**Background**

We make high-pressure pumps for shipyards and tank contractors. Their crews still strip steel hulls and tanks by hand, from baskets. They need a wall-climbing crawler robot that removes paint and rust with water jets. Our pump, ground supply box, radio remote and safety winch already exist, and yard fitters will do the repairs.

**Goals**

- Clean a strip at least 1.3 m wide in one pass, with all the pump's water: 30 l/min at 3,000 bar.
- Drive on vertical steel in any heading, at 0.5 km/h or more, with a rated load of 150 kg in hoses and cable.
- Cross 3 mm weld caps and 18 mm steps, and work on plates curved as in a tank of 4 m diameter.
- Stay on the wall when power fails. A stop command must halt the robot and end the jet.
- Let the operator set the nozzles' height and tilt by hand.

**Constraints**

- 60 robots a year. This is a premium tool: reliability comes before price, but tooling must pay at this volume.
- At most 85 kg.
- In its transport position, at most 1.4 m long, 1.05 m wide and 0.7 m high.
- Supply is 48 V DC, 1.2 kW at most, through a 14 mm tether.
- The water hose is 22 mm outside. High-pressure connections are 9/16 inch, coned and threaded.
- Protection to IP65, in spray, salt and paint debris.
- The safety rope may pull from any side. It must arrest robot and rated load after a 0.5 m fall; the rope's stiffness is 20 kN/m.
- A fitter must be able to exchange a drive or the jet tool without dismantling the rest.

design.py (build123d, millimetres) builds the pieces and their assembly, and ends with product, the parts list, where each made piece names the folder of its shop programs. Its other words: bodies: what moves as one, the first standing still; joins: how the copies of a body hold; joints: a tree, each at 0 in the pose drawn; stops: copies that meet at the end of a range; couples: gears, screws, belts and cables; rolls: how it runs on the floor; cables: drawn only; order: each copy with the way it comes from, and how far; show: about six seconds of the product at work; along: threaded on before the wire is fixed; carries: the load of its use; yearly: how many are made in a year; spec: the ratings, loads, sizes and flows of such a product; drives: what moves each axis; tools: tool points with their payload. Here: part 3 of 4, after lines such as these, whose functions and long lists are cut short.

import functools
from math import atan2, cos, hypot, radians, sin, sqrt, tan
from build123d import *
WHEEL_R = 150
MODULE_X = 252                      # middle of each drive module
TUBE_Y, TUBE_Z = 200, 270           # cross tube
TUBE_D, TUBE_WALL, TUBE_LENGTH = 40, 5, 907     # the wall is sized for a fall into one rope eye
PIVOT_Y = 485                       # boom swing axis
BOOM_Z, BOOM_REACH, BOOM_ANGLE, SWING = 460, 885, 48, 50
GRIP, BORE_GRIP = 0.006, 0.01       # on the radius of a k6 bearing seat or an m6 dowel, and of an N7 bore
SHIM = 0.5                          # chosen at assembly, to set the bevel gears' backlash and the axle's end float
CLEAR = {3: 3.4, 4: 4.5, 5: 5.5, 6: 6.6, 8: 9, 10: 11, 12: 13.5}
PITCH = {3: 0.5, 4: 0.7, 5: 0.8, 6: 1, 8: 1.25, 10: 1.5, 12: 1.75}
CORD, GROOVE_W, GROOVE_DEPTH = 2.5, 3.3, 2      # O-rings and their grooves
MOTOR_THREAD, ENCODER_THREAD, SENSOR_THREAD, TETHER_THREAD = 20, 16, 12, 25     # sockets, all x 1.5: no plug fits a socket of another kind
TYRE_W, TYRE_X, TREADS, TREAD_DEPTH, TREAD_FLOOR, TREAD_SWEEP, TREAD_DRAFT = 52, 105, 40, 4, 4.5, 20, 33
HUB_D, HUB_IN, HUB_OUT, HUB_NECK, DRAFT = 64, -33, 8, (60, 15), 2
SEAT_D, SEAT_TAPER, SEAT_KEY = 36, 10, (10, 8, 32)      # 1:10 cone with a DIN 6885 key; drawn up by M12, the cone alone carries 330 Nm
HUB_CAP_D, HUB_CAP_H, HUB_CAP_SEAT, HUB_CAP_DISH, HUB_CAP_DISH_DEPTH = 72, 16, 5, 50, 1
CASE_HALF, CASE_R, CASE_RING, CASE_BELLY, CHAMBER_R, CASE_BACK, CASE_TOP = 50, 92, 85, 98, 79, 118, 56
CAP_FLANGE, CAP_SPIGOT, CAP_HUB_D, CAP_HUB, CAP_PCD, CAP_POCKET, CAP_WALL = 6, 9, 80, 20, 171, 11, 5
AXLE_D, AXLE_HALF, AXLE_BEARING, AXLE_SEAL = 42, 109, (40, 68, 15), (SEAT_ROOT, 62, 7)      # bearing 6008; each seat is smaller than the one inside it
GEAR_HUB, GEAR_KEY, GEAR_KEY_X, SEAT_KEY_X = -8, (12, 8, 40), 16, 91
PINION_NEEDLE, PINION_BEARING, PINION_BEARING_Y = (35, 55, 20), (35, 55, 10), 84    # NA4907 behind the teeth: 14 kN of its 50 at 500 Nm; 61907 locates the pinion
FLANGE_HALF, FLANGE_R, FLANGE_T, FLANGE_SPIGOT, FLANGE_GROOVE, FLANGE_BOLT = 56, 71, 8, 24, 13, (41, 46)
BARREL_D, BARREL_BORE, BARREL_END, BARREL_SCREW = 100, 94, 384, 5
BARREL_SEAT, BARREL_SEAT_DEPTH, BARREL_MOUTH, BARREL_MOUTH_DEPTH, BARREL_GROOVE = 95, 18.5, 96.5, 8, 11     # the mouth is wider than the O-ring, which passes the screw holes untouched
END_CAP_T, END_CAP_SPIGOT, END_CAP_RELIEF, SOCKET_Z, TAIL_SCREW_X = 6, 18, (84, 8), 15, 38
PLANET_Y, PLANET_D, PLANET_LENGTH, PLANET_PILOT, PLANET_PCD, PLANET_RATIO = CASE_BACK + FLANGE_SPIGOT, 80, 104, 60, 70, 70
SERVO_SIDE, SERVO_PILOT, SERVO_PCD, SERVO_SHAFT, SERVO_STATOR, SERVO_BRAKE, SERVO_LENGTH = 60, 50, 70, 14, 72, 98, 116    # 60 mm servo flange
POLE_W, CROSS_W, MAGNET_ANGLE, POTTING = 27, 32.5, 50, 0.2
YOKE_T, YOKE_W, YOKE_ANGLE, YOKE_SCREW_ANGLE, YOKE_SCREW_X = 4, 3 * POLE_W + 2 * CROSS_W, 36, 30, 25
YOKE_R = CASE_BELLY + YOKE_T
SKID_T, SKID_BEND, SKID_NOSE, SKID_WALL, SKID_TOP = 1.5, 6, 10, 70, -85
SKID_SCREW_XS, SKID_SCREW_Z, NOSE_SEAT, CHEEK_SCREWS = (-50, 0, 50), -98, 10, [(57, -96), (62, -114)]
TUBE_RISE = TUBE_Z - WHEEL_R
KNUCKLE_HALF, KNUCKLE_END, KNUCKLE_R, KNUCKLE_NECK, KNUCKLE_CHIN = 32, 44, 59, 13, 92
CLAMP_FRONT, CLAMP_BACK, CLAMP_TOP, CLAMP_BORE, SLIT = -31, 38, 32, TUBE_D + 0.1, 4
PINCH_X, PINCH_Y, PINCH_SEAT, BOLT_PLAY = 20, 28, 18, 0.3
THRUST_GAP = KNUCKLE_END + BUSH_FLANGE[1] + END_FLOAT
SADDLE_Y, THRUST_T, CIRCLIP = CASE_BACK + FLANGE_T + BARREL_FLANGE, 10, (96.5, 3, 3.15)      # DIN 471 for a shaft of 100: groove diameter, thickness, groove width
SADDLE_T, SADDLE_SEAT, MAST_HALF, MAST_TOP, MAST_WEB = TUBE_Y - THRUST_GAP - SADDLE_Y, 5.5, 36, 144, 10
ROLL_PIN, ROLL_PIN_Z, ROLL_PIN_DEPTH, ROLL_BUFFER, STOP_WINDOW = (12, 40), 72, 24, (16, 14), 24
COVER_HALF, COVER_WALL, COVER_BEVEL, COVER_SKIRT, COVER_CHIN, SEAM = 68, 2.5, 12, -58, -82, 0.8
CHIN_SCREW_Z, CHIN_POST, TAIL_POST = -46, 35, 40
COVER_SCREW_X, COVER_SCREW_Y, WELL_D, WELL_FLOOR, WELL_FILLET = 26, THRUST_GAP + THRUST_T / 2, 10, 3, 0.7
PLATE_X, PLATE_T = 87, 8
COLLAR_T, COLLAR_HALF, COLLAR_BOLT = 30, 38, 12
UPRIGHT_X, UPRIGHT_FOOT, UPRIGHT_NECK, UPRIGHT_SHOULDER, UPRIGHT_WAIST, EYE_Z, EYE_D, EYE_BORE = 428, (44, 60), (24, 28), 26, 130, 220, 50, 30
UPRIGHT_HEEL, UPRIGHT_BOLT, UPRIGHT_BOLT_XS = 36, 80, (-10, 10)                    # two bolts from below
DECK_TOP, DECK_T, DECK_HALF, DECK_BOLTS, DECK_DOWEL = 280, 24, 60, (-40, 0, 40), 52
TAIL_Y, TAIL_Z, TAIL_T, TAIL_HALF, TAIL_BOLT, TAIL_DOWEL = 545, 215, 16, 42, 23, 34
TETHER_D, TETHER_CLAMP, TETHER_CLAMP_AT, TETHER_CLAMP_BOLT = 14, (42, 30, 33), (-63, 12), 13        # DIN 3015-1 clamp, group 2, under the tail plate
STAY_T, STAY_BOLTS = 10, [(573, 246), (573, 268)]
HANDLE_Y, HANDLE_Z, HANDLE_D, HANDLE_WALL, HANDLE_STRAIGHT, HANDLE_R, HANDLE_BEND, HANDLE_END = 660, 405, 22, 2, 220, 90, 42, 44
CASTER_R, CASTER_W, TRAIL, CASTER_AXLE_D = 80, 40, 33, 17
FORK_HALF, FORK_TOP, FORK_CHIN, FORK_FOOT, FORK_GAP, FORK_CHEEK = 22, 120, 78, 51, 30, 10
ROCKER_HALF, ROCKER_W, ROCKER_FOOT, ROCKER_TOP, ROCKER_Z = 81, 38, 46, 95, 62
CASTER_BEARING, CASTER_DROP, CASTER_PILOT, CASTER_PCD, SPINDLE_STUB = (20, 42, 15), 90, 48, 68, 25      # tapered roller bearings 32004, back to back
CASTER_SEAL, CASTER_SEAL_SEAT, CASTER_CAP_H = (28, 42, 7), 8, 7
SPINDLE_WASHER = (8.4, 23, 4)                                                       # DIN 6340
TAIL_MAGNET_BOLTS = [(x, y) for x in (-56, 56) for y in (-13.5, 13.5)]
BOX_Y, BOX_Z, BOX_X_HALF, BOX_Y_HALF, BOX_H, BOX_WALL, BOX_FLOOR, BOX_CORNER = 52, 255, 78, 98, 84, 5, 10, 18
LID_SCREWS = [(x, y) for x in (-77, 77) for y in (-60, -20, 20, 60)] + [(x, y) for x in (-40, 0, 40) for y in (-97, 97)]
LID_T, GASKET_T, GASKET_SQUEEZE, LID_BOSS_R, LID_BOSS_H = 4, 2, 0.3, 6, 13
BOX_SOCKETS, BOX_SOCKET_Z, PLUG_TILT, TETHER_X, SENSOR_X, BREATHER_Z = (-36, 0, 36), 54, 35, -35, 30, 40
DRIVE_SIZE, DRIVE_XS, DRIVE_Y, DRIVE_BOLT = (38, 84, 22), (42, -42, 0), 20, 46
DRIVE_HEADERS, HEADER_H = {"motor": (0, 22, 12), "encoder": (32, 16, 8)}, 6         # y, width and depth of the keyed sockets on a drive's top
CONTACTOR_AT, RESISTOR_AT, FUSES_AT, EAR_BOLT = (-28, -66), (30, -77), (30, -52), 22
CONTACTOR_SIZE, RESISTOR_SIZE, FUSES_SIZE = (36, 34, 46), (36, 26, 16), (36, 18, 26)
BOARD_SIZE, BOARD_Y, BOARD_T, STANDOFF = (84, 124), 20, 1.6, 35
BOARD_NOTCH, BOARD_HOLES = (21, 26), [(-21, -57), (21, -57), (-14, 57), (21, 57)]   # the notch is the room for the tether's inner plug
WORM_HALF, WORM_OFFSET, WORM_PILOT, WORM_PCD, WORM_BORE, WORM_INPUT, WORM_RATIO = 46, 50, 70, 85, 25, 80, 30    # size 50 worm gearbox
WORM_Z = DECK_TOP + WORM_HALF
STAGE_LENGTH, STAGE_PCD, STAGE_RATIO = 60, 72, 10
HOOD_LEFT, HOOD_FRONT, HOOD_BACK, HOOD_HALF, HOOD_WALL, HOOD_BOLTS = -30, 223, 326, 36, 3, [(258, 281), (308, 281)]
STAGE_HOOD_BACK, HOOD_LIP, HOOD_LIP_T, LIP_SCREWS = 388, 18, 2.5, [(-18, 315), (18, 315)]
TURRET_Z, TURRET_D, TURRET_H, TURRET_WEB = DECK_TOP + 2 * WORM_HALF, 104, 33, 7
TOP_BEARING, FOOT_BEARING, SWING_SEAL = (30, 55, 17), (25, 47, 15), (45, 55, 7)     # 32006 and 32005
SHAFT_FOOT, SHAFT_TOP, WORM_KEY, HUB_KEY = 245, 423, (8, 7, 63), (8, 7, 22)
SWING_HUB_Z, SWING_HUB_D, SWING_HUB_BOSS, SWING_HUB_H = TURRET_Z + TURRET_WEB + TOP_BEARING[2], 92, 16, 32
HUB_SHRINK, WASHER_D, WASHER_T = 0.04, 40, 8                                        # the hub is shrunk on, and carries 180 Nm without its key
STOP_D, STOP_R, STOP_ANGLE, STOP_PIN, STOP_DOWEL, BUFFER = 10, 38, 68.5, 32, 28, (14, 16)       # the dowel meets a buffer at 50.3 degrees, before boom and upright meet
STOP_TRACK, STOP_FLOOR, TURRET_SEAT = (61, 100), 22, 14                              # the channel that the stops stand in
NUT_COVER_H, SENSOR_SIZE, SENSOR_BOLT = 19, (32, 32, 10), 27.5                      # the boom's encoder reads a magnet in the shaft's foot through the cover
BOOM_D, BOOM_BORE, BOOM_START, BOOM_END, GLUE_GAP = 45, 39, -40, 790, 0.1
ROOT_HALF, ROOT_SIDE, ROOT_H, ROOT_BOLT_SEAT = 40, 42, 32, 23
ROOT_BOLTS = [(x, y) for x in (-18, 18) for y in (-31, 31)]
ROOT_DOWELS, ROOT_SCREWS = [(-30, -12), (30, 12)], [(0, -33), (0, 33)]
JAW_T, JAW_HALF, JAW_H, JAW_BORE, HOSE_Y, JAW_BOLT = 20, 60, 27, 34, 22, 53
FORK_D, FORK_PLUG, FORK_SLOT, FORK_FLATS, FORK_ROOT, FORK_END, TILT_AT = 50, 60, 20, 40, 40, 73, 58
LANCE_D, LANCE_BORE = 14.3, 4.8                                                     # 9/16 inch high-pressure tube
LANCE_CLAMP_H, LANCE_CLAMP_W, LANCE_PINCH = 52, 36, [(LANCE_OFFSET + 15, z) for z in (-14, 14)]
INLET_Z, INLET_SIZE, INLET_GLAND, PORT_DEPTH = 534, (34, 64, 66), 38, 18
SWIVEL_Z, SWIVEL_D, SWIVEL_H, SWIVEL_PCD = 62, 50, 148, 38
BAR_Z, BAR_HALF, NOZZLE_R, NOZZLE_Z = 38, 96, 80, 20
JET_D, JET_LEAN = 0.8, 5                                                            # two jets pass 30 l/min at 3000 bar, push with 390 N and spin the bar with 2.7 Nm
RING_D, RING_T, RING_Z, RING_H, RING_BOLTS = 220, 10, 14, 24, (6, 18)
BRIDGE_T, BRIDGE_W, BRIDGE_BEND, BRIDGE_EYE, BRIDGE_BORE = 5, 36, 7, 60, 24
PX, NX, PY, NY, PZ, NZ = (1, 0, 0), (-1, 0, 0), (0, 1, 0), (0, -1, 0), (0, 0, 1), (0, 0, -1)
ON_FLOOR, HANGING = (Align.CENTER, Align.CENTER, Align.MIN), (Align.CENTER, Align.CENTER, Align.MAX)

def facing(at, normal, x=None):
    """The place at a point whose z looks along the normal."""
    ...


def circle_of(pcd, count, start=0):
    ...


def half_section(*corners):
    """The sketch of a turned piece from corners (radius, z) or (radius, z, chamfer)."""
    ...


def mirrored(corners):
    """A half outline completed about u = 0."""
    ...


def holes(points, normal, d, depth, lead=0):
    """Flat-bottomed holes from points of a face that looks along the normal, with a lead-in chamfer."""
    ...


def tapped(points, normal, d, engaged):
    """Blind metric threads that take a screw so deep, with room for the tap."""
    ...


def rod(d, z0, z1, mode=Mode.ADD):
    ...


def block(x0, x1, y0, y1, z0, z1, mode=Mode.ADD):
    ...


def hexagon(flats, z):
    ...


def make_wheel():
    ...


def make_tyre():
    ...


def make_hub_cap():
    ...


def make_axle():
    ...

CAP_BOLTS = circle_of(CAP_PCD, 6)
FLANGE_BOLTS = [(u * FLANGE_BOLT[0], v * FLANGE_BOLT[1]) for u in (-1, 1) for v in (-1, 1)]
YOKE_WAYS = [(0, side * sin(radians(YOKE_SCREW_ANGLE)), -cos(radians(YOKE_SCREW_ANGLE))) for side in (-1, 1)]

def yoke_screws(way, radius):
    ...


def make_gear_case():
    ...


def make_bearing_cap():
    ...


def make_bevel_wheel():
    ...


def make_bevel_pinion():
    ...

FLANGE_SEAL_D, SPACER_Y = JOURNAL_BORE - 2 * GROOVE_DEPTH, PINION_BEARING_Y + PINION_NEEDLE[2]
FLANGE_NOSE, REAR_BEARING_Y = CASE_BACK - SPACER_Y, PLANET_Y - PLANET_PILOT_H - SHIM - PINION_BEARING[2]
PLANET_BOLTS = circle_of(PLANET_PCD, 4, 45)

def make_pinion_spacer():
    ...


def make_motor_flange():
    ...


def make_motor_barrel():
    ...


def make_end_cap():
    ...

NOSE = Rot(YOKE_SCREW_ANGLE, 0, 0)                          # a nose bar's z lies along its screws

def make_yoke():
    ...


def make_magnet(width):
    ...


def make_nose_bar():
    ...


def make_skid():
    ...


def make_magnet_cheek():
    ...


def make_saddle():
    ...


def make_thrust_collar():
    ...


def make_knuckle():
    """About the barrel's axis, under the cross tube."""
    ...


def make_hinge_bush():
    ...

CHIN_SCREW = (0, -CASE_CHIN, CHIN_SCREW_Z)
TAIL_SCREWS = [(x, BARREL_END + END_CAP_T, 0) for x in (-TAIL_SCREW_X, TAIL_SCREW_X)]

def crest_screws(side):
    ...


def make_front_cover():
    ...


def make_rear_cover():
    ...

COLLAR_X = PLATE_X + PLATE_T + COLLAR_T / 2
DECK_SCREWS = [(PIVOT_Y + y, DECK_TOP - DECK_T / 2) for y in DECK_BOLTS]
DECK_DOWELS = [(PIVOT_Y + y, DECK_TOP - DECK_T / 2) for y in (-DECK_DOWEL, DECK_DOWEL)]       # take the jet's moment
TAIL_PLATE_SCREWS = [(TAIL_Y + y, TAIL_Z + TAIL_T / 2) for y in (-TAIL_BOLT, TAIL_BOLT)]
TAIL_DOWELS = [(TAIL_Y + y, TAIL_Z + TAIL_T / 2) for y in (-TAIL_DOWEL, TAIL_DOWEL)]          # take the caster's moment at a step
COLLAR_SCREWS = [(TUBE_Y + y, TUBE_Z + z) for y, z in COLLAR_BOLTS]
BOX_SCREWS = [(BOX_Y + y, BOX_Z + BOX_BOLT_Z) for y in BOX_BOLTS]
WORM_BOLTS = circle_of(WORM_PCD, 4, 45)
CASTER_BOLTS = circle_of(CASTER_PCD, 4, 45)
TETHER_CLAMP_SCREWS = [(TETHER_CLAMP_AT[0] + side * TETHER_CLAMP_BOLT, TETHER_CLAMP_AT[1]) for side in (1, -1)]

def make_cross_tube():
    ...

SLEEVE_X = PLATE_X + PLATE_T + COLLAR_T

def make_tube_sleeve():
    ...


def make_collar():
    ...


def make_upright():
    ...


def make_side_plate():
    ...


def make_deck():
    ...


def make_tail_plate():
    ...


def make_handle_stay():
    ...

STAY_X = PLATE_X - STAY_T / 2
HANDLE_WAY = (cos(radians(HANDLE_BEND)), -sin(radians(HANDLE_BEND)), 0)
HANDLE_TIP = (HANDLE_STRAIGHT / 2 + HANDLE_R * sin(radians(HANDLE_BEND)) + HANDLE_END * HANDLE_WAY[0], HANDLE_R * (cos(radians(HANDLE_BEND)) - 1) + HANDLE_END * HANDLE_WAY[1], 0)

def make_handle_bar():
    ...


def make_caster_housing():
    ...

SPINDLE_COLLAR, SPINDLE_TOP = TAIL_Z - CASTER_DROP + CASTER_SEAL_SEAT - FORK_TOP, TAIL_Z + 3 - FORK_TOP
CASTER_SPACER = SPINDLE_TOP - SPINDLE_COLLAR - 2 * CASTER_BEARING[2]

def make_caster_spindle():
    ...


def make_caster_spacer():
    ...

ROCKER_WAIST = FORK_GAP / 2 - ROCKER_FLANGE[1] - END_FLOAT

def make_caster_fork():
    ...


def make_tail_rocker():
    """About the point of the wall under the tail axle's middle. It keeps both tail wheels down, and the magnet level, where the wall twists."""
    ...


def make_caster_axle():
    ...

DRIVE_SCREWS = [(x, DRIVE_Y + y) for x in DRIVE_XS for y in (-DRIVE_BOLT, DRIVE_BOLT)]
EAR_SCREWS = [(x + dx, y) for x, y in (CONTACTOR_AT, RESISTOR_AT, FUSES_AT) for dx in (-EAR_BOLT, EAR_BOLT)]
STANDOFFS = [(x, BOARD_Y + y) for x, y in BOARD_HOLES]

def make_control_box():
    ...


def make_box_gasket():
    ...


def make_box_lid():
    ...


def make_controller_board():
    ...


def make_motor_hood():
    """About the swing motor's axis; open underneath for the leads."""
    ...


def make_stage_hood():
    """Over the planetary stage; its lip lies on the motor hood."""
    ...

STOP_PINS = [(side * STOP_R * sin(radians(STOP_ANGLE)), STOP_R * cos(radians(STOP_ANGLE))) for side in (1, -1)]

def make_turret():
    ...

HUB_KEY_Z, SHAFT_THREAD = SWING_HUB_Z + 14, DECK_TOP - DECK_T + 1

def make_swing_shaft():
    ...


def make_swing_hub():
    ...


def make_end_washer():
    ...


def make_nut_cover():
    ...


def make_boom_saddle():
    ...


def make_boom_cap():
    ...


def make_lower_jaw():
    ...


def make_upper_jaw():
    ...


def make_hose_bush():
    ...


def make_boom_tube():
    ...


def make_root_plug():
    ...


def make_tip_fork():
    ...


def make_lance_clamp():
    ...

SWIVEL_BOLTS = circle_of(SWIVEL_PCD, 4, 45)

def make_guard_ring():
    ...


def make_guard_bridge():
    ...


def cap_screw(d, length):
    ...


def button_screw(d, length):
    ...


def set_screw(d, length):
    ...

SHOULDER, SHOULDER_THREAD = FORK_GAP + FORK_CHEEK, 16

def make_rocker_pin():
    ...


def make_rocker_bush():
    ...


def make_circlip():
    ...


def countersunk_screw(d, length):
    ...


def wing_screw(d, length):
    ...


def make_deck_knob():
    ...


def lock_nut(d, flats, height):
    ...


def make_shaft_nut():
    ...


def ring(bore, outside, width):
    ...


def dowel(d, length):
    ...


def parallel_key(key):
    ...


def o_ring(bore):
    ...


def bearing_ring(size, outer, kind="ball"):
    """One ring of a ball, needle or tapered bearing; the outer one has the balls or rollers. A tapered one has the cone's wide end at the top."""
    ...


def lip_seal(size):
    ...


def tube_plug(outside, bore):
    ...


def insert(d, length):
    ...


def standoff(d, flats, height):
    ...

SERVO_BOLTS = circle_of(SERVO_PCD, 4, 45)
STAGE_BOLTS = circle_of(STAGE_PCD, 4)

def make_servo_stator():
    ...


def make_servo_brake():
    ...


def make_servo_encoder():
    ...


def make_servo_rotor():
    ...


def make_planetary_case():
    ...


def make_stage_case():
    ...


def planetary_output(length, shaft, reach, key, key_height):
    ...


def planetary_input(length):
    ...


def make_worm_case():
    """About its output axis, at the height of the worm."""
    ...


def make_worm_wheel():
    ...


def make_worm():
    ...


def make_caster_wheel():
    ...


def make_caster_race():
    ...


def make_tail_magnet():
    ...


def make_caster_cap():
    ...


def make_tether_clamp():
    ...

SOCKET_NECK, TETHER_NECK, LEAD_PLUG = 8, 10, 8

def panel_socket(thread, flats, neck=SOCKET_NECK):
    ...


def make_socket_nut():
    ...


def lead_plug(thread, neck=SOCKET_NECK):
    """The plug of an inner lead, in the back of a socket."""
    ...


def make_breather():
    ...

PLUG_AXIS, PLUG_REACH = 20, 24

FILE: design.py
def angled_plug(thread):
    with BuildPart() as plug:
        rod(thread + 2, 4, 13)
        rod(thread - 1, 13, PLUG_AXIS + (thread - 1) / 2)
        with Locations(facing((0, 0, PLUG_AXIS), PX)):
            Cylinder((thread - 3) / 2, PLUG_REACH, align=ON_FLOOR)
        rod(thread - 2, 4, 11, Mode.SUBTRACT)
    return plug.part


TETHER_PLUG = 56


def make_tether_plug():
    with BuildPart() as plug:
        revolve(half_section((0, 11), (TETHER_THREAD / 2 - 1, 11), (TETHER_THREAD / 2 - 1, 4), (15, 4, 1), (15, 20, 1), (13, 20), (13, 44), (9, TETHER_PLUG), (0, TETHER_PLUG)), Axis.Z)
    return plug.part


def make_marker_magnet():
    with BuildPart() as marker:
        rod(6, -8, 0)
        extrude(hexagon(10, 0), amount=4)
    return marker.part


def eared_unit(size, bolt, along_x):
    """A drive, contactor, resistor, fuse block or sensor on a base with two screw ears."""
    with BuildPart() as unit:
        Box(*size, align=ON_FLOOR)
        chamfer(unit.faces().sort_by(Axis.Z)[-1].edges(), 1.5)
        with BuildSketch():
            SlotCenterToCenter(2 * bolt, 8, rotation=0 if along_x else 90)
        extrude(amount=3)
        holes([(s * bolt, 0, 3) if along_x else (0, s * bolt, 3) for s in (1, -1)], PZ, CLEAR[3], 3)
    return unit.part


def make_servo_drive():
    with BuildPart() as drive:
        add(eared_unit(DRIVE_SIZE, DRIVE_BOLT, False))
        for y, width, depth in DRIVE_HEADERS.values():      # each with its lead's plug in it
            block(-width / 2, width / 2, y - depth / 2, y + depth / 2, DRIVE_SIZE[2], DRIVE_SIZE[2] + HEADER_H)
            block(-1, 1, y - depth / 2, y, DRIVE_SIZE[2] + HEADER_H - 1, DRIVE_SIZE[2] + HEADER_H, Mode.SUBTRACT)
        for side, width in ((-1, 20), (1, 14)):             # supply in front, CAN and safe torque off behind
            with Locations((0, side * DRIVE_SIZE[1] / 2, 15)):
                Box(width, 2, 10)
    return drive.part


LANCE_FOOT, LANCE_TOP, INLET_PORT_Z = SWIVEL_Z + SWIVEL_H - PORT_DEPTH, INLET_Z - INLET_GLAND + PORT_DEPTH, 46


def make_inlet_block():
    with BuildPart() as inlet:                              # both ports 9/16 inch, coned and threaded
        Box(*INLET_SIZE, align=ON_FLOOR)
        chamfer(inlet.edges(), 3)
        extrude(hexagon(27, 0), amount=-18)
        rod(22, -INLET_GLAND, -18)
        with Locations(facing((-INLET_SIZE[0] / 2, 0, INLET_PORT_Z), NX)):
            Cylinder(13, 16, align=ON_FLOOR)
        holes([(0, 0, -INLET_GLAND)], NZ, LANCE_D, PORT_DEPTH)
        holes([(0, 0, -INLET_GLAND)], NZ, LANCE_BORE, INLET_GLAND + INLET_PORT_Z + 3)
        holes([(-INLET_SIZE[0] / 2 - 16, 0, INLET_PORT_Z)], NX, LANCE_D, PORT_DEPTH - 4)
        holes([(-INLET_SIZE[0] / 2 - 16, 0, INLET_PORT_Z)], NX, LANCE_BORE, INLET_SIZE[0] / 2 + 16)
    return inlet.part


def make_swivel_body():
    with BuildPart() as body:
        revolve(half_section((10.05, 0), (SWIVEL_D / 2, 0, 1), (SWIVEL_D / 2, 104, 1), (20, 116), (20, 124), (LANCE_BORE / 2, 124), (LANCE_BORE / 2, 80.1), (10.05, 80.1), (10.05, 60.1),
                             (15.1, 60.1), (15.1, 19.9), (10.05, 19.9)), Axis.Z)
        extrude(hexagon(32, 124), amount=SWIVEL_H - 124)
        holes([(0, 0, SWIVEL_H)], PZ, LANCE_D, PORT_DEPTH)
        holes([(0, 0, SWIVEL_H)], PZ, LANCE_BORE, 30)
        tapped([(x, y, 0) for x, y in SWIVEL_BOLTS], NZ, 5, 7)
    return body.part


def make_swivel_shaft():
    with BuildPart() as shaft:
        rod(20, BAR_Z + 12 - SWIVEL_Z, 80)
        rod(30, 20, 60)
        rod(LANCE_D, BAR_Z + 2 - SWIVEL_Z, 0)
        rod(LANCE_BORE, -SWIVEL_Z, 80, Mode.SUBTRACT)
    return shaft.part


def make_spray_bar():
    with BuildPart() as bar:
        with BuildSketch():
            SlotOverall(2 * BAR_HALF, 24, rotation=90)
        extrude(amount=10, both=True)
        rod(36, -10, 12)
        holes([(0, 0, 12)], PZ, LANCE_D, 10)
        holes([(0, 0, 12)], PZ, LANCE_BORE, 15)
        holes([(0, NOZZLE_R + 2, -3)], PY, 4, 2 * NOZZLE_R + 4)
        holes([(0, y, -10) for y in (-NOZZLE_R, NOZZLE_R)], NZ, 10, 6)
    return bar.part


def make_nozzle():
    with BuildPart() as nozzle:
        rod(10, 0, 6)
        extrude(hexagon(14, 0), amount=NOZZLE_Z - BAR_Z + 10)
        rod(3, -5, 6, Mode.SUBTRACT)
        with Locations(Pos(0, 0, -4) * Rot(0, JET_LEAN, 0)):
            Cylinder(JET_D / 2, 12, align=HANGING, mode=Mode.SUBTRACT)
    return nozzle.part


# ================================================================ places
SIDES = (1, -1)
MODULES = [Pos(side * MODULE_X, 0, WHEEL_R) for side in SIDES]
AXLE = facing((0, 0, 0), PX, NY)
WHEELS = [facing((side * TYRE_X, 0, 0), (side, 0, 0), NY) for side in SIDES]
CAPS = [facing((side * CASE_HALF, 0, 0), (side, 0, 0), NY) for side in SIDES]
FLANGE, END_CAP, PLANET, DRIVE_SERVO = (facing((0, y, 0), PY) for y in (CASE_BACK, BARREL_END, PLANET_Y, PLANET_Y + PLANET_LENGTH))
NEEDLE, SPACER, REAR_BEARING = (facing((0, y, 0), PY) for y in (PINION_BEARING_Y, SPACER_Y, REAR_BEARING_Y))
NOSES = [Rot(0, 0, 180) * NOSE, NOSE]
MAGNET_PITCH = (POLE_W + CROSS_W) / 2
KNUCKLE, CLAMP = Pos(0, TUBE_Y, 0), Pos(0, TUBE_Y, TUBE_RISE)
SADDLE, THRUST = (facing((0, y, 0), PY, NX) for y in (SADDLE_Y, TUBE_Y + THRUST_GAP))
ROLL_STOP = KNUCKLE * facing((0, ROLL_PIN_DEPTH - KNUCKLE_END, ROLL_PIN_Z), NY)
BOX = Pos(0, BOX_Y, BOX_Z)
LID = BOX * Pos(0, 0, BOX_H + GASKET_T - GASKET_SQUEEZE)
BOARD = BOX * Pos(0, BOARD_Y, BOX_FLOOR + STANDOFF)
PIVOT, CASTER = Pos(0, PIVOT_Y, 0), Pos(0, TAIL_Y, 0)
STAGE, SWING_SERVO = (facing((WORM_OFFSET, PIVOT_Y - WORM_INPUT - y, WORM_Z), NY) for y in (0, STAGE_LENGTH))
HOOD = Pos(WORM_OFFSET, 0, WORM_Z)
BOOM = PIVOT * Rot(0, 0, BOOM_ANGLE - 90)
ROOT = BOOM * Pos(0, 0, BOOM_Z)
JAWS = ROOT * Pos(0, 0, ROOT_H + JAW_H)
TILT = ROOT * Pos(BOOM_END + TILT_AT, 0, 0)
LANCE = BOOM * Pos(BOOM_REACH, 0, 0)
GUARD = LANCE * Rot(0, 0, 90)
ROCKER = CASTER * Pos(0, TRAIL, 0)
CASTER_WHEELS = [ROCKER * facing((side * ROCKER_HALF, 0, CASTER_R), (side, 0, 0)) for side in SIDES]
COLLARS, UPRIGHTS = ([Pos(side * x, TUBE_Y, TUBE_Z) for side in SIDES] for x in (COLLAR_X, UPRIGHT_X))
MODULE_SOCKETS = [module * facing((0, BARREL_END + END_CAP_T, z), PY, (-side, 0, 0)) for side, module in zip(SIDES, MODULES) for z in (-SOCKET_Z, SOCKET_Z)]
BOX_SOCKET_PLACES = [BOX * facing((side * BOX_X_HALF, y, BOX_SOCKET_Z), (side, 0, 0), (0, cos(radians(PLUG_TILT)), sin(radians(PLUG_TILT)))) for side in SIDES for y in BOX_SOCKETS]
MOTOR_SOCKETS = MODULE_SOCKETS[0::2] + [BOX_SOCKET_PLACES[i] for i in (0, 3, 5)]
ENCODER_SOCKETS = MODULE_SOCKETS[1::2] + [BOX_SOCKET_PLACES[i] for i in (1, 4, 2)]
TETHER = BOX * facing((TETHER_X, BOX_Y_HALF, BOX_SOCKET_Z), PY)

SENSOR_SOCKET = BOX * facing((SENSOR_X, BOX_Y_HALF, BOX_SOCKET_Z), PY, NZ)
TETHER_GRIP = CASTER * Pos(*TETHER_CLAMP_AT, TAIL_Z - TETHER_CLAMP[2] / 2)
SENSOR = PIVOT * facing((0, 0, DECK_TOP - DECK_T - NUT_COVER_H), NZ)
CASTER_BEARINGS = [CASTER * facing((0, 0, FORK_TOP + z), out) for z, out in ((SPINDLE_COLLAR + CASTER_BEARING[2], NZ), (SPINDLE_TOP - CASTER_BEARING[2], PZ))]


def each(outer, *inner):
    """Every inner place within every outer place."""
    return [a * b for a in outer for b in inner]


def at(points, z, normal=PZ):
    return [facing((x, y, z), normal) for x, y in points]


def on_plates(points, x=PLATE_X + PLATE_T, inward=False):
    """Screw places on both side plates."""
    return [facing((side * x, y, z), (-side if inward else side, 0, 0)) for side in SIDES for y, z in points]


def on_bosses(feet, way, seat):
    return [facing(Vector(foot) + Vector(way) * seat, way) for foot in feet]


def put(piece, places):
    return [place * piece for place in places]


SERVOS = each(MODULES, DRIVE_SERVO) + [SWING_SERVO]
BARREL_SCREWS = [END_CAP * facing((x * BARREL_D / 2, y * BARREL_D / 2, -BARREL_SCREW), (x, y, 0), PZ) for x, y in circle_of(2, 4, 45)]

if __name__ == "__main__":
    assembly = Compound(children=[
        *put(make_side_plate(), [facing((x, 0, 0), PX) for x in (PLATE_X, -PLATE_X - PLATE_T)]),  # Side plate
        Pos(0, TUBE_Y, TUBE_Z) * make_cross_tube(),  # Cross tube-1
        *put(tube_plug(TUBE_D, TUBE_D - 2 * TUBE_WALL), [facing((side * TUBE_LENGTH / 2, TUBE_Y, TUBE_Z), (side, 0, 0)) for side in SIDES]),  # Tube plug
        *put(make_collar(), COLLARS),  # Collar
        *put(cap_screw(8, 25), on_plates(COLLAR_SCREWS, PLATE_X, inward=True)),  # Collar screw
        *put(make_tube_sleeve(), [facing((side * SLEEVE_X, TUBE_Y, TUBE_Z), (side, 0, 0)) for side in SIDES]),  # Tube sleeve
        *put(make_upright(), UPRIGHTS),  # Upright
        *put(cap_screw(8, 35), each(COLLARS, Pos(0, PINCH_Y, PINCH_SEAT))),  # Clamp screw
        *put(cap_screw(COLLAR_BOLT, 80), each(COLLARS, Pos(0, 0, COLLAR_HALF))),  # Collar bolt
        *put(button_screw(10, UPRIGHT_BOLT), each(UPRIGHTS, *[facing((x, 0, -UPRIGHT_HEEL), NZ) for x in UPRIGHT_BOLT_XS])),  # Upright bolt
        *put(cap_screw(10, 70), each(MODULES, CLAMP * Pos(0, 0, CLAMP_TOP))),  # Lock screw
        PIVOT * Pos(0, 0, DECK_TOP) * make_deck(),  # Deck-1
        *put(dowel(6, 20), on_plates(DECK_DOWELS, inward=True)),  # Deck dowel
        CASTER * Pos(0, 0, TAIL_Z) * make_tail_plate(),  # Tail plate-1
        *put(dowel(6, 20), on_plates(TAIL_DOWELS, inward=True)),  # Tail dowel
        *put(make_tether_clamp(), [TETHER_GRIP, TETHER_GRIP * Rot(0, 180, 0)]),  # Tether clamp
        *put(button_screw(6, 45), each([CASTER], *at(TETHER_CLAMP_SCREWS, TAIL_Z - TETHER_CLAMP[2], NZ))),  # Tether screw
        *put(cap_screw(8, 25), on_plates(DECK_SCREWS[1:] + TAIL_PLATE_SCREWS)),  # Frame screw
        *put(make_deck_knob(), on_plates(DECK_SCREWS[:1])),  # Deck knob
        *put(make_handle_stay(), [facing((side * STAY_X - STAY_T / 2, 0, 0), PX) for side in SIDES]),  # Handle stay
        *put(cap_screw(8, 16), on_plates(STAY_BOLTS)),  # Stay screw
        Pos(0, HANDLE_Y, HANDLE_Z) * make_handle_bar(),  # Handle bar-1
        *put(button_screw(5, 35), [facing((side * STAY_X, HANDLE_Y + HANDLE_D / 2, HANDLE_Z), PY) for side in SIDES]),  # Handle screw
        *put(tube_plug(HANDLE_D, HANDLE_D - 2 * HANDLE_WALL), [facing((side * HANDLE_TIP[0], HANDLE_Y + HANDLE_TIP[1], HANDLE_Z), (side * HANDLE_WAY[0], HANDLE_WAY[1], 0)) for side in SIDES]),  # Handle plug

        *put(make_gear_case(), MODULES),  # Gear case
        *put(make_bearing_cap(), each(MODULES, *CAPS)),  # Bearing cap
        *put(cap_screw(5, 16), each(MODULES, *each(CAPS, *at(CAP_BOLTS, CAP_FLANGE)))),  # Cap screw
        *put(o_ring(2 * (CHAMBER_R - GROOVE_DEPTH)), each(MODULES, *each(CAPS, Pos(0, 0, -3 - GROOVE_W / 2)))),  # Cap O-ring
        *put(bearing_ring(AXLE_BEARING, True), each(MODULES, *each(CAPS, Pos(0, 0, -CAP_SPIGOT)))),  # Axle bearing outer
        *put(bearing_ring(AXLE_BEARING, False), each(MODULES, *each(CAPS, Pos(0, 0, -CAP_SPIGOT)))),  # Axle bearing inner
        *put(ring(55, AXLE_BEARING[1] - 0.2, SHIM), each(MODULES, *each(CAPS, Pos(0, 0, AXLE_BEARING[2] - CAP_SPIGOT)))),  # Axle shim
        *put(lip_seal(AXLE_SEAL), each(MODULES, *each(CAPS, Pos(0, 0, CAP_HUB - 9)))),  # Axle seal
        *put(make_axle(), each(MODULES, AXLE)),  # Axle
        *put(make_bevel_wheel(), each(MODULES, AXLE)),  # Bevel wheel
        *put(parallel_key(GEAR_KEY), each(MODULES, AXLE * Pos(AXLE_D / 2 - 5, 0, GEAR_KEY_X))),  # Gear key
        *put(parallel_key(SEAT_KEY), each(MODULES, *[AXLE * Pos(SEAT_D / 2 - 5, 0, side * SEAT_KEY_X) for side in SIDES])),  # Wheel key
        *put(make_wheel(), each(MODULES, *WHEELS)),  # Wheel
        *put(make_tyre(), each(MODULES, *[AXLE * Pos(0, 0, side * TYRE_X) for side in SIDES])),  # Tyre
        *put(make_hub_cap(), each(MODULES, *each(WHEELS, Pos(0, 0, HUB_OUT)))),  # Hub cap
        *put(cap_screw(12, 30), each(MODULES, *each(WHEELS, Pos(0, 0, HUB_OUT + HUB_CAP_SEAT)))),  # Hub screw
        *put(make_bevel_pinion(), each(MODULES, facing((0, 0, 0), PY))),  # Bevel pinion
        *put(bearing_ring(PINION_NEEDLE, True, "needle"), each(MODULES, NEEDLE)),  # Needle bearing outer
        *put(bearing_ring(PINION_NEEDLE, False, "needle"), each(MODULES, NEEDLE)),  # Needle bearing inner
        *put(make_pinion_spacer(), each(MODULES, SPACER)),  # Pinion spacer
        *put(bearing_ring(PINION_BEARING, True), each(MODULES, REAR_BEARING)),  # Pinion bearing outer
        *put(bearing_ring(PINION_BEARING, False), each(MODULES, REAR_BEARING)),  # Pinion bearing inner
        *put(ring(45, PINION_BEARING[1] - 0.2, SHIM), each(MODULES, *[REAR_BEARING * Pos(0, 0, z) for z in (-SHIM, PINION_BEARING[2])])),  # Pinion shim
        *put(make_motor_flange(), each(MODULES, FLANGE)),  # Motor flange
        *put(o_ring(FLANGE_SEAL_D), each(MODULES, *[FLANGE * Pos(0, 0, z) for z in (GROOVE_DEPTH / 2, FLANGE_GROOVE + GROOVE_W / 2)])),  # Flange O-ring
        *put(cap_screw(8, 45), each(MODULES, *each([SADDLE], *at(FLANGE_BOLTS, SADDLE_SEAT)))),  # Flange screw
        *put(make_planetary_case(), each(MODULES, PLANET)),  # Planetary case
        *put(planetary_output(PLANET_LENGTH, 20, 40, 6, 2.5), each(MODULES, PLANET)),  # Planetary output
        *put(planetary_input(PLANET_LENGTH), each(MODULES, PLANET)),  # Planetary input
        *put(cap_screw(6, 20), each(MODULES, *each([PLANET], *at(PLANET_BOLTS, -10, NZ)))),  # Planetary screw
        *put(make_servo_stator(), SERVOS),  # Servo stator
        *put(make_servo_rotor(), SERVOS),  # Servo rotor
        *put(make_servo_brake(), SERVOS),  # Servo brake
        *put(make_servo_encoder(), SERVOS),  # Servo encoder
        *put(cap_screw(5, 16), each(SERVOS, *at(SERVO_BOLTS, 7))),  # Servo screw
        *put(make_motor_barrel(), each(MODULES, FLANGE * Pos(0, 0, FLANGE_T))),  # Motor barrel
        *put(make_end_cap(), each(MODULES, END_CAP)),  # End cap
        *put(o_ring(BARREL_SEAT - 2 * GROOVE_DEPTH), each(MODULES, END_CAP * Pos(0, 0, -BARREL_GROOVE - GROOVE_W / 2))),  # Barrel O-ring
        *put(button_screw(4, 10), each(MODULES, *BARREL_SCREWS)),  # Barrel screw
        *put(panel_socket(MOTOR_THREAD, 23), MOTOR_SOCKETS),  # Motor socket
        *put(panel_socket(ENCODER_THREAD, 19), ENCODER_SOCKETS),  # Encoder socket
        *put(angled_plug(MOTOR_THREAD), MOTOR_SOCKETS),  # Motor plug
        *put(angled_plug(ENCODER_THREAD), ENCODER_SOCKETS),  # Encoder plug
        *put(lead_plug(MOTOR_THREAD), MOTOR_SOCKETS),  # Motor lead plug
        *put(lead_plug(ENCODER_THREAD), ENCODER_SOCKETS),  # Encoder lead plug
        *put(make_yoke(), MODULES),  # Yoke
        *put(make_nose_bar(), each(MODULES, *NOSES)),  # Nose bar
        *put(make_magnet(POLE_W), each(MODULES, *[Pos(i * MAGNET_PITCH, 0, 0) for i in (-2, 0, 2)])),  # Pole magnet
        *put(make_magnet(CROSS_W), each(MODULES, *[Pos(i * MAGNET_PITCH, 0, 0) for i in (-1, 1)])),  # Cross magnet
        *put(make_skid(), MODULES),  # Skid
        *put(cap_screw(6, 25), each(MODULES, *[facing(point, way) for way in YOKE_WAYS for point in yoke_screws(way, YOKE_R + NOSE_SEAT)])),  # Yoke screw
        *put(button_screw(4, 10), each(MODULES, *[facing((x, side * (SKID_WALL + SKID_T), SKID_SCREW_Z), (0, side, 0)) for side in (-1, 1) for x in SKID_SCREW_XS])),  # Skid screw
        *put(make_magnet_cheek(), each(MODULES, *[facing((x, 0, 0), PX) for x in (YOKE_W / 2, -YOKE_W / 2 - SKID_T)])),  # Magnet cheek
        *put(button_screw(4, 10), each(MODULES, *[facing((side * (YOKE_W / 2 + SKID_T), y, z), (side, 0, 0)) for side in SIDES for y, z in mirrored(CHEEK_SCREWS)])),  # Cheek screw
        *put(make_saddle(), each(MODULES, SADDLE)),  # Saddle
        *put(make_knuckle(), each(MODULES, KNUCKLE)),  # Knuckle
        *put(make_hinge_bush(), each(MODULES, *[KNUCKLE * facing((0, side * KNUCKLE_END, 0), (0, side, 0)) for side in (-1, 1)])),  # Hinge bush
        *put(dowel(ROLL_PIN[0] + 2 * GRIP, ROLL_PIN[1]), each(MODULES, ROLL_STOP)),  # Roll pin
        *put(ring(ROLL_PIN[0] - 0.3, *ROLL_BUFFER), each(MODULES, ROLL_STOP * Pos(0, 0, ROLL_PIN_DEPTH))),  # Roll buffer
        *put(make_thrust_collar(), each(MODULES, THRUST)),  # Thrust collar
        *put(set_screw(5, 8), each(MODULES, THRUST * facing((BARREL_D / 2 + 8, 0, THRUST_T / 2), PX))),  # Thrust screw
        *put(make_circlip(), each(MODULES, THRUST * Pos(0, 0, THRUST_T))),  # Circlip
        *put(cap_screw(8, 35), each(MODULES, *[CLAMP * Pos(x, PINCH_Y, PINCH_SEAT) for x in (-PINCH_X, PINCH_X)])),  # Pinch screw
        *put(make_front_cover(), MODULES),  # Front cover
        *put(make_rear_cover(), MODULES),  # Rear cover
        *put(cap_screw(5, 12), each(MODULES, *on_bosses(crest_screws(-1) + crest_screws(1), PZ, WELL_FLOOR))),  # Crest screw
        *put(standoff(5, 8, CHIN_POST), each(MODULES, *on_bosses([CHIN_SCREW], NY, 0))),  # Chin post
        *put(button_screw(5, 12), each(MODULES, *on_bosses([CHIN_SCREW], NY, CHIN_POST + COVER_WALL + 0.05))),  # Chin screw
        *put(standoff(5, 8, TAIL_POST), each(MODULES, *on_bosses(TAIL_SCREWS, PY, 0))),  # Tail post
        *put(button_screw(5, 12), each(MODULES, *on_bosses(TAIL_SCREWS, PY, TAIL_POST + COVER_WALL + 0.05))),  # Tail screw

        CASTER * Pos(0, 0, TAIL_Z) * make_caster_housing(),  # Caster housing-1
        *put(cap_screw(6, 25), each([CASTER], *at(CASTER_BOLTS, TAIL_Z - 10, NZ))),  # Caster screw
        *put(bearing_ring(CASTER_BEARING, True, "tapered"), CASTER_BEARINGS),  # Caster bearing outer
        *put(bearing_ring(CASTER_BEARING, False, "tapered"), CASTER_BEARINGS),  # Caster bearing inner
        CASTER_BEARINGS[1] * Pos(0, 0, -CASTER_SPACER) * make_caster_spacer(),  # Caster spacer-1
        CASTER * facing((0, 0, TAIL_Z - CASTER_DROP + CASTER_SEAL[2]), NZ) * lip_seal(CASTER_SEAL),  # Caster seal-1
        CASTER * Pos(0, 0, TAIL_Z + TAIL_T) * make_caster_cap(),  # Caster cap-1
        CASTER * Pos(0, 0, FORK_TOP) * make_caster_spindle(),  # Caster spindle-1
        CASTER * Pos(0, 0, FORK_TOP + SPINDLE_TOP) * ring(*SPINDLE_WASHER),  # Spindle washer-1
        CASTER * Pos(0, 0, FORK_TOP + SPINDLE_TOP + SPINDLE_WASHER[2]) * button_screw(8, 16),  # Spindle screw-1
        CASTER * make_caster_fork(),  # Caster fork-1
        CASTER * facing((0, 0, FORK_CHIN + 3), NZ) * cap_screw(8, 25),  # Fork screw-1
        ROCKER * make_tail_rocker(),  # Tail rocker-1
        *put(make_rocker_bush(), [ROCKER * facing((0, side * ROCKER_WAIST, ROCKER_Z), (0, side, 0)) for side in SIDES]),  # Rocker bush
        ROCKER * facing((0, FORK_GAP / 2 + FORK_CHEEK, ROCKER_Z), PY) * make_rocker_pin(),  # Rocker pin-1
        ROCKER * facing((0, 0, CASTER_R), PX) * make_caster_axle(),  # Caster axle-1
        *put(make_caster_wheel(), CASTER_WHEELS),  # Tail wheel
        *put(make_caster_race(), CASTER_WHEELS),  # Tail wheel race
        *put(ring(8.4, 24, 2), each(CASTER_WHEELS, Pos(0, 0, CASTER_W + 2))),  # Tail wheel washer
        *put(cap_screw(8, 16), each(CASTER_WHEELS, Pos(0, 0, CASTER_W + 4))),  # Tail wheel screw
        ROCKER * Pos(0, 0, ROCKER_FOOT) * make_tail_magnet(),  # Tail magnet-1
        *put(cap_screw(5, 55), each([ROCKER], *at(TAIL_MAGNET_BOLTS, ROCKER_TOP))),  # Magnet screw

        BOX * make_control_box(),  # Control box-1
        *put(button_screw(5, 16), on_plates(BOX_SCREWS)),  # Box screw
        BOX * Pos(0, 0, BOX_H) * make_box_gasket(),  # Box gasket-1
        LID * make_box_lid(),  # Box lid-1
        *put(button_screw(4, 12), each([LID], *at(LID_SCREWS, LID_T))),  # Lid screw
        *put(make_servo_drive(), [BOX * Pos(x, DRIVE_Y, BOX_FLOOR) for x in DRIVE_XS]),  # Servo drive
        BOX * Pos(*CONTACTOR_AT, BOX_FLOOR) * eared_unit(CONTACTOR_SIZE, EAR_BOLT, True),  # Contactor-1
        BOX * Pos(*RESISTOR_AT, BOX_FLOOR) * eared_unit(RESISTOR_SIZE, EAR_BOLT, True),  # Braking resistor-1
        BOX * Pos(*FUSES_AT, BOX_FLOOR) * eared_unit(FUSES_SIZE, EAR_BOLT, True),  # Fuse block-1
        *put(cap_screw(3, 8), each([BOX], *at(DRIVE_SCREWS + EAR_SCREWS, BOX_FLOOR + 3))),  # Unit screw
        *put(standoff(3, 5.5, STANDOFF), each([BOX], *at(STANDOFFS, BOX_FLOOR))),  # Standoff
        BOARD * make_controller_board(),  # Controller board-1
        *put(cap_screw(3, 8), each([BOARD], *at(BOARD_HOLES, BOARD_T))),  # Board screw
        TETHER * panel_socket(TETHER_THREAD, 30, TETHER_NECK),  # Tether socket-1
        TETHER * facing((0, 0, -BOX_WALL), NZ) * make_socket_nut(),  # Socket nut-1
        TETHER * make_tether_plug(),  # Tether plug-1
        TETHER * lead_plug(TETHER_THREAD, TETHER_NECK),  # Tether lead plug-1
        SENSOR_SOCKET * panel_socket(SENSOR_THREAD, 15),  # Sensor socket-1
        SENSOR_SOCKET * angled_plug(SENSOR_THREAD),  # Sensor plug-1
        SENSOR_SOCKET * lead_plug(SENSOR_THREAD),  # Sensor lead plug-1
        BOX * facing((0, -BOX_Y_HALF, BREATHER_Z), NY) * make_breather(),  # Breather-1

        PIVOT * Pos(0, 0, WORM_Z) * make_worm_case(),  # Worm case-1
        BOOM * Pos(0, 0, WORM_Z) * make_worm_wheel(),  # Worm wheel-1
        STAGE * make_worm(),  # Worm-1
        STAGE * make_stage_case(),  # Stage case-1
        STAGE * planetary_output(STAGE_LENGTH, SERVO_SHAFT, 30, 5, 2),  # Stage output-1
        STAGE * planetary_input(STAGE_LENGTH),  # Stage input-1
        *put(cap_screw(5, 16), each([STAGE], *at(STAGE_BOLTS, 7))),  # Stage screw
        HOOD * make_motor_hood(),  # Motor hood-1
        *put(insert(4, 6), [facing((PLATE_X, y, z), PX) for y, z in HOOD_BOLTS]),  # Hood insert
        *put(cap_screw(4, 12), on_plates(HOOD_BOLTS)[:2]),  # Hood screw
        HOOD * make_stage_hood(),  # Stage hood-1
        *put(insert(3, 4), each([HOOD], *at(LIP_SCREWS, HOOD_HALF))),  # Lip insert
        *put(button_screw(3, 6), each([HOOD], *at(LIP_SCREWS, HOOD_HALF + HOOD_LIP_T))),  # Lip screw
        PIVOT * Pos(0, 0, TURRET_Z) * make_turret(),  # Turret-1
        *put(cap_screw(8, 25), each([PIVOT], *at(WORM_BOLTS, TURRET_Z + TURRET_SEAT))),  # Turret screw
        *put(dowel(STOP_D + 2 * GRIP, STOP_PIN), each([PIVOT], *at(STOP_PINS, TURRET_Z + STOP_FLOOR + BUFFER[1] - STOP_PIN))),  # Stop pin
        *put(ring(STOP_D - 0.3, *BUFFER), each([PIVOT], *at(STOP_PINS, TURRET_Z + STOP_FLOOR))),  # Stop buffer
        PIVOT * Pos(0, 0, TURRET_Z + TURRET_WEB) * bearing_ring(TOP_BEARING, True, "tapered"),  # Top bearing cup-1
        PIVOT * Pos(0, 0, TURRET_Z + TURRET_WEB) * bearing_ring(TOP_BEARING, False, "tapered"),  # Top bearing cone-1
        PIVOT * Pos(0, 0, SWING_HUB_Z + 1.5) * lip_seal(SWING_SEAL),  # Swing seal-1
        PIVOT * facing((0, 0, DECK_TOP - DECK_T + FOOT_BEARING[2]), NZ) * bearing_ring(FOOT_BEARING, True, "tapered"),  # Foot bearing cup-1
        PIVOT * facing((0, 0, DECK_TOP - DECK_T + FOOT_BEARING[2]), NZ) * bearing_ring(FOOT_BEARING, False, "tapered"),  # Foot bearing cone-1
        BOOM * facing((0, 0, DECK_TOP - DECK_T), NZ) * make_shaft_nut(),  # Shaft nut-1
        PIVOT * Pos(0, 0, DECK_TOP - DECK_T) * make_nut_cover(),  # Nut cover-1
        *put(cap_screw(8, 40), each([PIVOT], *at(WORM_BOLTS, DECK_TOP - DECK_T - 6, NZ))),  # Deck screw
        BOOM * facing((0, 0, SHAFT_FOOT), NZ) * make_marker_magnet(),  # Marker magnet-1
        SENSOR * eared_unit(SENSOR_SIZE, SENSOR_BOLT, True),  # Boom encoder-1
        *put(cap_screw(3, 8), [SENSOR * Pos(side * SENSOR_BOLT, 0, 3) for side in SIDES]),  # Sensor screw
        BOOM * make_swing_shaft(),  # Swing shaft-1
        BOOM * Pos(WORM_BORE / 2 - 4, 0, WORM_Z) * parallel_key(WORM_KEY),  # Worm key-1
        BOOM * Pos(TOP_BEARING[0] / 2 - 4, 0, HUB_KEY_Z) * parallel_key(HUB_KEY),  # Hub key-1
        BOOM * Pos(0, 0, SWING_HUB_Z) * make_swing_hub(),  # Swing hub-1
        BOOM * Pos(0, 0, SWING_HUB_Z + SWING_HUB_H - 4) * make_end_washer(),  # End washer-1
        BOOM * Pos(0, 0, SWING_HUB_Z + SWING_HUB_H - 4 + WASHER_T) * countersunk_screw(10, 30),  # End screw-1
        BOOM * Pos(-STOP_R, 0, SWING_HUB_Z + SWING_HUB_BOSS + 11.5 - STOP_DOWEL) * dowel(STOP_D + 2 * GRIP, STOP_DOWEL),  # Stop dowel-1
        *put(dowel(6, 12), each([BOOM], *at(ROOT_DOWELS, SWING_HUB_Z + SWING_HUB_H - 8))),  # Tool dowel

        ROOT * make_boom_saddle(),  # Boom saddle-1
        ROOT * make_boom_cap(),  # Boom cap-1
        *put(cap_screw(10, 70), each([ROOT], *at(ROOT_BOLTS, ROOT_BOLT_SEAT))),  # Tool screw
        *put(cap_screw(6, 45), each([ROOT], *at(ROOT_SCREWS, ROOT_BOLT_SEAT))),  # Root screw
        JAWS * make_lower_jaw(),  # Lower jaw-1
        *put(make_hose_bush(), [JAWS * facing((0, side * HOSE_Y, 0), PX, (0, side, 0)) for side in SIDES]),  # Hose bush
        JAWS * make_upper_jaw(),  # Upper jaw-1
        *put(cap_screw(5, 12), each([JAWS], *at([(0, -HOSE_Y), (0, HOSE_Y)], 4 - JAW_H))),  # Jaw screw
        JAWS * Pos(0, -JAW_BOLT, 14) * cap_screw(6, 25),  # Jaw bolt-1
        JAWS * Pos(0, JAW_BOLT, 14) * wing_screw(6, 25),  # Wing screw-1
        ROOT * facing((BOOM_START, 0, 0), PX) * make_boom_tube(),  # Boom tube-1
        ROOT * facing((BOOM_START, 0, 0), PX) * make_root_plug(),  # Root plug-1
        ROOT * facing((BOOM_END, 0, 0), PX, NZ) * make_tip_fork(),  # Tip fork-1
        TILT * facing((0, FORK_FLATS / 2, 0), PY) * cap_screw(10, 55),  # Tilt screw-1
        TILT * facing((0, -FORK_FLATS / 2, 0), NY) * lock_nut(10, 16, 11.4),  # Tilt nut-1
        TILT * make_lance_clamp(),  # Lance clamp-1
        *put(cap_screw(6, 35), [TILT * facing((x, LANCE_CLAMP_W / 2, z), PY) for x, z in LANCE_PINCH]),  # Lance screw
        LANCE * Pos(0, 0, LANCE_FOOT) * ring(LANCE_BORE, LANCE_D, LANCE_TOP - LANCE_FOOT),  # Lance-1
        LANCE * Pos(0, 0, INLET_Z) * make_inlet_block(),  # Inlet block-1
        LANCE * Pos(0, 0, SWIVEL_Z) * make_swivel_body(),  # Swivel body-1

        LANCE * Pos(0, 0, SWIVEL_Z) * make_swivel_shaft(),  # Swivel shaft-1
        LANCE * Pos(0, 0, BAR_Z) * make_spray_bar(),  # Spray bar-1
        *put(make_nozzle(), [LANCE * Rot(0, 0, turn) * Pos(0, NOZZLE_R, BAR_Z - 10) for turn in (0, 180)]),  # Nozzle
        GUARD * Pos(0, 0, SWIVEL_Z - BRIDGE_T) * make_guard_bridge(),  # Guard bridge-1
        *put(cap_screw(5, 12), each([GUARD], *at(SWIVEL_BOLTS, SWIVEL_Z - BRIDGE_T, NZ))),  # Bridge screw
        GUARD * Pos(0, 0, RING_Z) * make_guard_ring(),  # Guard ring-1
        *put(button_screw(5, 12), [GUARD * facing((0, side * (RING_D / 2 + BRIDGE_T), RING_Z + z), (0, side, 0)) for side in SIDES for z in RING_BOLTS]),  # Ring screw
    ])

# ================================================================ product


def names(piece, first, last=None):
    """Copies first to last of a piece; with one number, that many from the start."""
    return [f"{piece}-{k}" for k in (range(first, last + 1) if last else range(1, first + 1))]


def of_module(k, **counts):
    """The copies in module k (0 left, 1 right) of pieces of which each module has so many."""
    return [name for piece, count in counts.items() for name in names(piece.replace("_O_", " O-").replace("_", " "), k * count + 1, (k + 1) * count)]


def spot(place, *point):
    return [round(v, 3) for v in (place * Pos(*(point or (0, 0, 0)))).position]


def way(place, *vector):
    return [round(a - b, 4) for a, b in zip((place * Pos(*vector)).position, place.position)]


def made(name, material, finish, **more):
    return {name: {"folder": name.lower().replace(" ", "_"), "material": material, "finish": finish, **more}}


def bought(name, what, finish=None, grams=None, **more):
    return {name: {"bought": what, **({"finish": finish} if finish else {}), **({"grams": grams} if grams else {}), **more}}


def thread(d, start, end, male=False, pitch=None):
    return {"male": male, "d": d, "pitch": pitch or PITCH[d], "from": list(start), "to": list(end)}


def threads_at(points, d, z0, z1):
    return [thread(d, (x, y, z0), (x, y, z1)) for x, y in points]


def socket_threads(d, neck=SOCKET_NECK):
    return [thread(d, (0, 0, 0), (0, 0, -neck), True, 1.5), thread(d - 2, (0, 0, 11), (0, 0, 3), True, 1)]


def plug_threads(d):
    return [thread(d - 2, (0, 0, 4), (0, 0, 11), pitch=1)]


ALU, SHEET_ALU, INOX = "aluminium 6061-T6", "aluminium 5052-H32", "stainless steel 304"
BLACK, DARK, GREY, SILVER, STEEL = "#1c1c1e anodised", "#333335 anodised", "#6e6e6b anodised", "aluminium", "stainless steel"
BLACK_PAINT, DARK_PAINT = "#1c1c1e paint", "#333335 paint"
SERVO = "servo motor 60 flange 48 V 400 W 3000 rpm 1.27 Nm IP65 with 24 V spring brake and 17-bit absolute encoder"
PLANETARY, PLANETARY_STAGE = "planetary gearbox PLE80 70:1, 110 Nm", "planetary gearbox PLF60 10:1, 15 Nm"
WORM_GEARBOX, BEVEL_SET = "worm gearbox NMRL050 30:1, 110 Nm at 300 rpm in, with its slip clutch set to 150 Nm", "case-hardened bevel gear, cut to drawing by a gear maker, module 2.5, "
SWIVEL, TAIL_WHEEL = "self-rotating water-jet swivel, stainless 17-4PH, 3000 bar, 1500 rpm", "polyurethane wheel 160 x 40 on sealed stainless ball bearings, 17 bore, 400 kg"
ARC_MAGNET = f"neodymium segment N50H, back R{YOKE_R + POTTING:g}, {MAGNET_ANGLE} degrees, ground with a flat sole and two ramps, epoxy coated, "
UHP = 25.4 / 18                     # pitch of 9/16-18 UNF
CONNECTORS = {"Motor": (MOTOR_THREAD, "three phases of 60 V 25 A and a brake pair", 35, 55, 6), "Encoder": (ENCODER_THREAD, "8 signal poles", 22, 35, 3), "Sensor": (SENSOR_THREAD, "3 signal poles", 12, 18, 1)}
SCREWS = {"ISO4762 M3x8": ["Unit screw", "Board screw", "Sensor screw"], "ISO4762 M4x12": ["Hood screw"], "ISO4762 M5x12": ["Jaw screw", "Crest screw", "Bridge screw"],
          "ISO4762 M5x16": ["Servo screw", "Stage screw", "Cap screw"], "ISO4762 M5x55": ["Magnet screw"],
          "ISO4762 M6x20": ["Planetary screw"], "ISO4762 M6x25": ["Caster screw", "Jaw bolt", "Yoke screw"],
          "ISO4762 M6x35": ["Lance screw"], "ISO4762 M6x45": ["Root screw"], "ISO7380 M6x45": ["Tether screw"], "ISO4762 M8x16": ["Stay screw", "Tail wheel screw"],
          "ISO4762 M8x25": ["Collar screw", "Frame screw", "Fork screw", "Turret screw"], "ISO4762 M8x35": ["Clamp screw", "Pinch screw"], "ISO4762 M8x40": ["Deck screw"],
          "ISO4762 M8x45": ["Flange screw"], "ISO4762 M10x55": ["Tilt screw"], "ISO4762 M10x70": ["Tool screw"], "ISO4762 M12x30": ["Hub screw"],
          "ISO7380 M4x10": ["Barrel screw", "Skid screw", "Cheek screw"], "ISO7380 M4x12": ["Lid screw"], "ISO7380 M5x12": ["Chin screw", "Tail screw", "Ring screw"], "ISO7380 M5x16": ["Box screw"],
          "ISO7380 M5x35": ["Handle screw"], "ISO7380 M8x16": ["Spindle screw"], "ISO7380 M3x6": ["Lip screw"], "ISO4026 M5x8": ["Thrust screw"],
          "ISO10642 M10x30": ["End screw"], "ISO7040 M10": ["Tilt nut"], "ISO2338 6x20": ["Deck dowel", "Tail dowel"], "ISO2338 6x12": ["Tool dowel"]}

# The gear cases and the caster housing are packed with grease; the faces of turret, worm gearbox, deck, nut cover, end washer and caster housing take flange sealant
# The wheels are A356 hardened to T6, and the 42CrMo4 of shaft and spindle is bought quenched and tempered
pieces = {
    **made("Side plate", SHEET_ALU, BLACK), **made("Cross tube", "alloy steel 42CrMo4", "#1c1c1e zinc"), **made("Collar", ALU, SILVER), **made("Upright", "aluminium 7075-T6", BLACK),
    **made("Tube sleeve", ALU, BLACK), **made("Pinion spacer", "steel C45", "steel"), **made("Nose bar", ALU, DARK), **made("Magnet cheek", "stainless steel 316", STEEL), **made("Caster spacer", ALU, SILVER),
    **made("Deck", ALU, BLACK), **made("Tail plate", ALU, BLACK), **made("Handle stay", SHEET_ALU, BLACK), **made("Handle bar", "mild steel S235", BLACK_PAINT),
    **made("Gear case", ALU, DARK), **made("Bearing cap", ALU, DARK), **made("Axle", INOX, STEEL), **made("Wheel", "aluminium A356", BLACK_PAINT), **made("Tyre", "rubber NR", "#4a4a48 rubber"),
    **made("Hub cap", ALU, "#a8262a anodised"), **made("Motor flange", ALU, DARK), **made("Motor barrel", ALU, DARK), **made("End cap", ALU, DARK),
    **made("Yoke", "mild steel S235", "nickel"), **made("Skid", "stainless steel 316", STEEL), **made("Saddle", ALU, DARK), **made("Thrust collar", SHEET_ALU, DARK),
    **made("Knuckle", ALU, DARK), **made("Hinge bush", "acetal (POM)", "white plastic"), **made("Tail rocker", ALU, BLACK),
    **made("Front cover", "ASA", "#8f9091 plastic"), **made("Rear cover", "ASA", "#8f9091 plastic"),
    **made("Caster housing", ALU, BLACK), **made("Caster spindle", "alloy steel 42CrMo4", "nickel"), **made("Caster fork", ALU, BLACK), **made("Caster axle", INOX, STEEL),
    **made("Control box", ALU, "#7d7f86 anodised"), **made("Box gasket", "rubber EPDM", "black rubber"), **made("Box lid", SHEET_ALU, SILVER), **made("Controller board", "FR4", "green"),
    **made("Motor hood", "PA12", DARK_PAINT), **made("Stage hood", "PA12", DARK_PAINT),
    **made("Turret", ALU, DARK), **made("Nut cover", ALU, BLACK), **made("Swing shaft", "alloy steel 42CrMo4", "blackened steel"),
    **made("Swing hub", "aluminium 7075-T6", DARK), **made("End washer", INOX, STEEL), **made("Boom saddle", ALU, DARK), **made("Boom cap", ALU, DARK),
    **made("Lower jaw", ALU, SILVER), **made("Upper jaw", ALU, SILVER), **made("Root plug", ALU, DARK), **made("Tip fork", ALU, GREY), **made("Lance clamp", ALU, GREY),
    **made("Guard bridge", SHEET_ALU, "#62625f paint"), **made("Guard ring", SHEET_ALU, SILVER),
    **{name: {"bought": size, "material": INOX, "finish": STEEL} for size, users in SCREWS.items() for name in users},
    # class 10.9: a fall into a rope eye shears each upright bolt with 27 kN a side, of the 36 that it bears; the drive's peak shears a lock screw with 20
    **{name: {"bought": size, "material": "alloy steel 42CrMo4", "finish": "zinc steel"}
       for name, size in (("Upright bolt", "ISO7380 M10x80"), ("Collar bolt", "ISO4762 M12x80"), ("Lock screw", "ISO4762 M10x70"))},
    **bought("Circlip", "circlip DIN 471 100 x 3", STEEL, material="stainless spring steel 301", flexible=True),
    **bought("Roll buffer", "polyurethane sleeve 12 x 16 x 14, 95 Shore A", "black rubber", 2, material="TPU"),
    **bought("Rocker bush", "flanged polymer plain bearing ISO 3547 12 x 14 x 12", "black plastic", 1, material="PA6-GF30"),
    **bought("Rocker pin", "shoulder screw ISO 7379 12 x 40, M10", STEEL, material=INOX, threads=[thread(10, (0, 0, -SHOULDER), (0, 0, -SHOULDER - SHOULDER_THREAD), True)]),
    **bought("Tube plug", "ribbed plug for 40 x 5 tube", "black plastic", 8, material="TPE"), **bought("Handle plug", "ribbed plug for 22 x 2 tube", "black plastic", 3, material="TPE"),
    **bought("Cap O-ring", "ORING 154x2.5", material="rubber NBR"), **bought("Flange O-ring", "ORING 86x2.5", material="rubber NBR"), **bought("Barrel O-ring", "ORING 91x2.5", material="rubber NBR"),
    **bought("Axle bearing outer", "ball bearing 6008-2RS 40 x 68 x 15", STEEL, 130), **bought("Axle bearing inner", "ball bearing 6008-2RS 40 x 68 x 15", STEEL, 65),
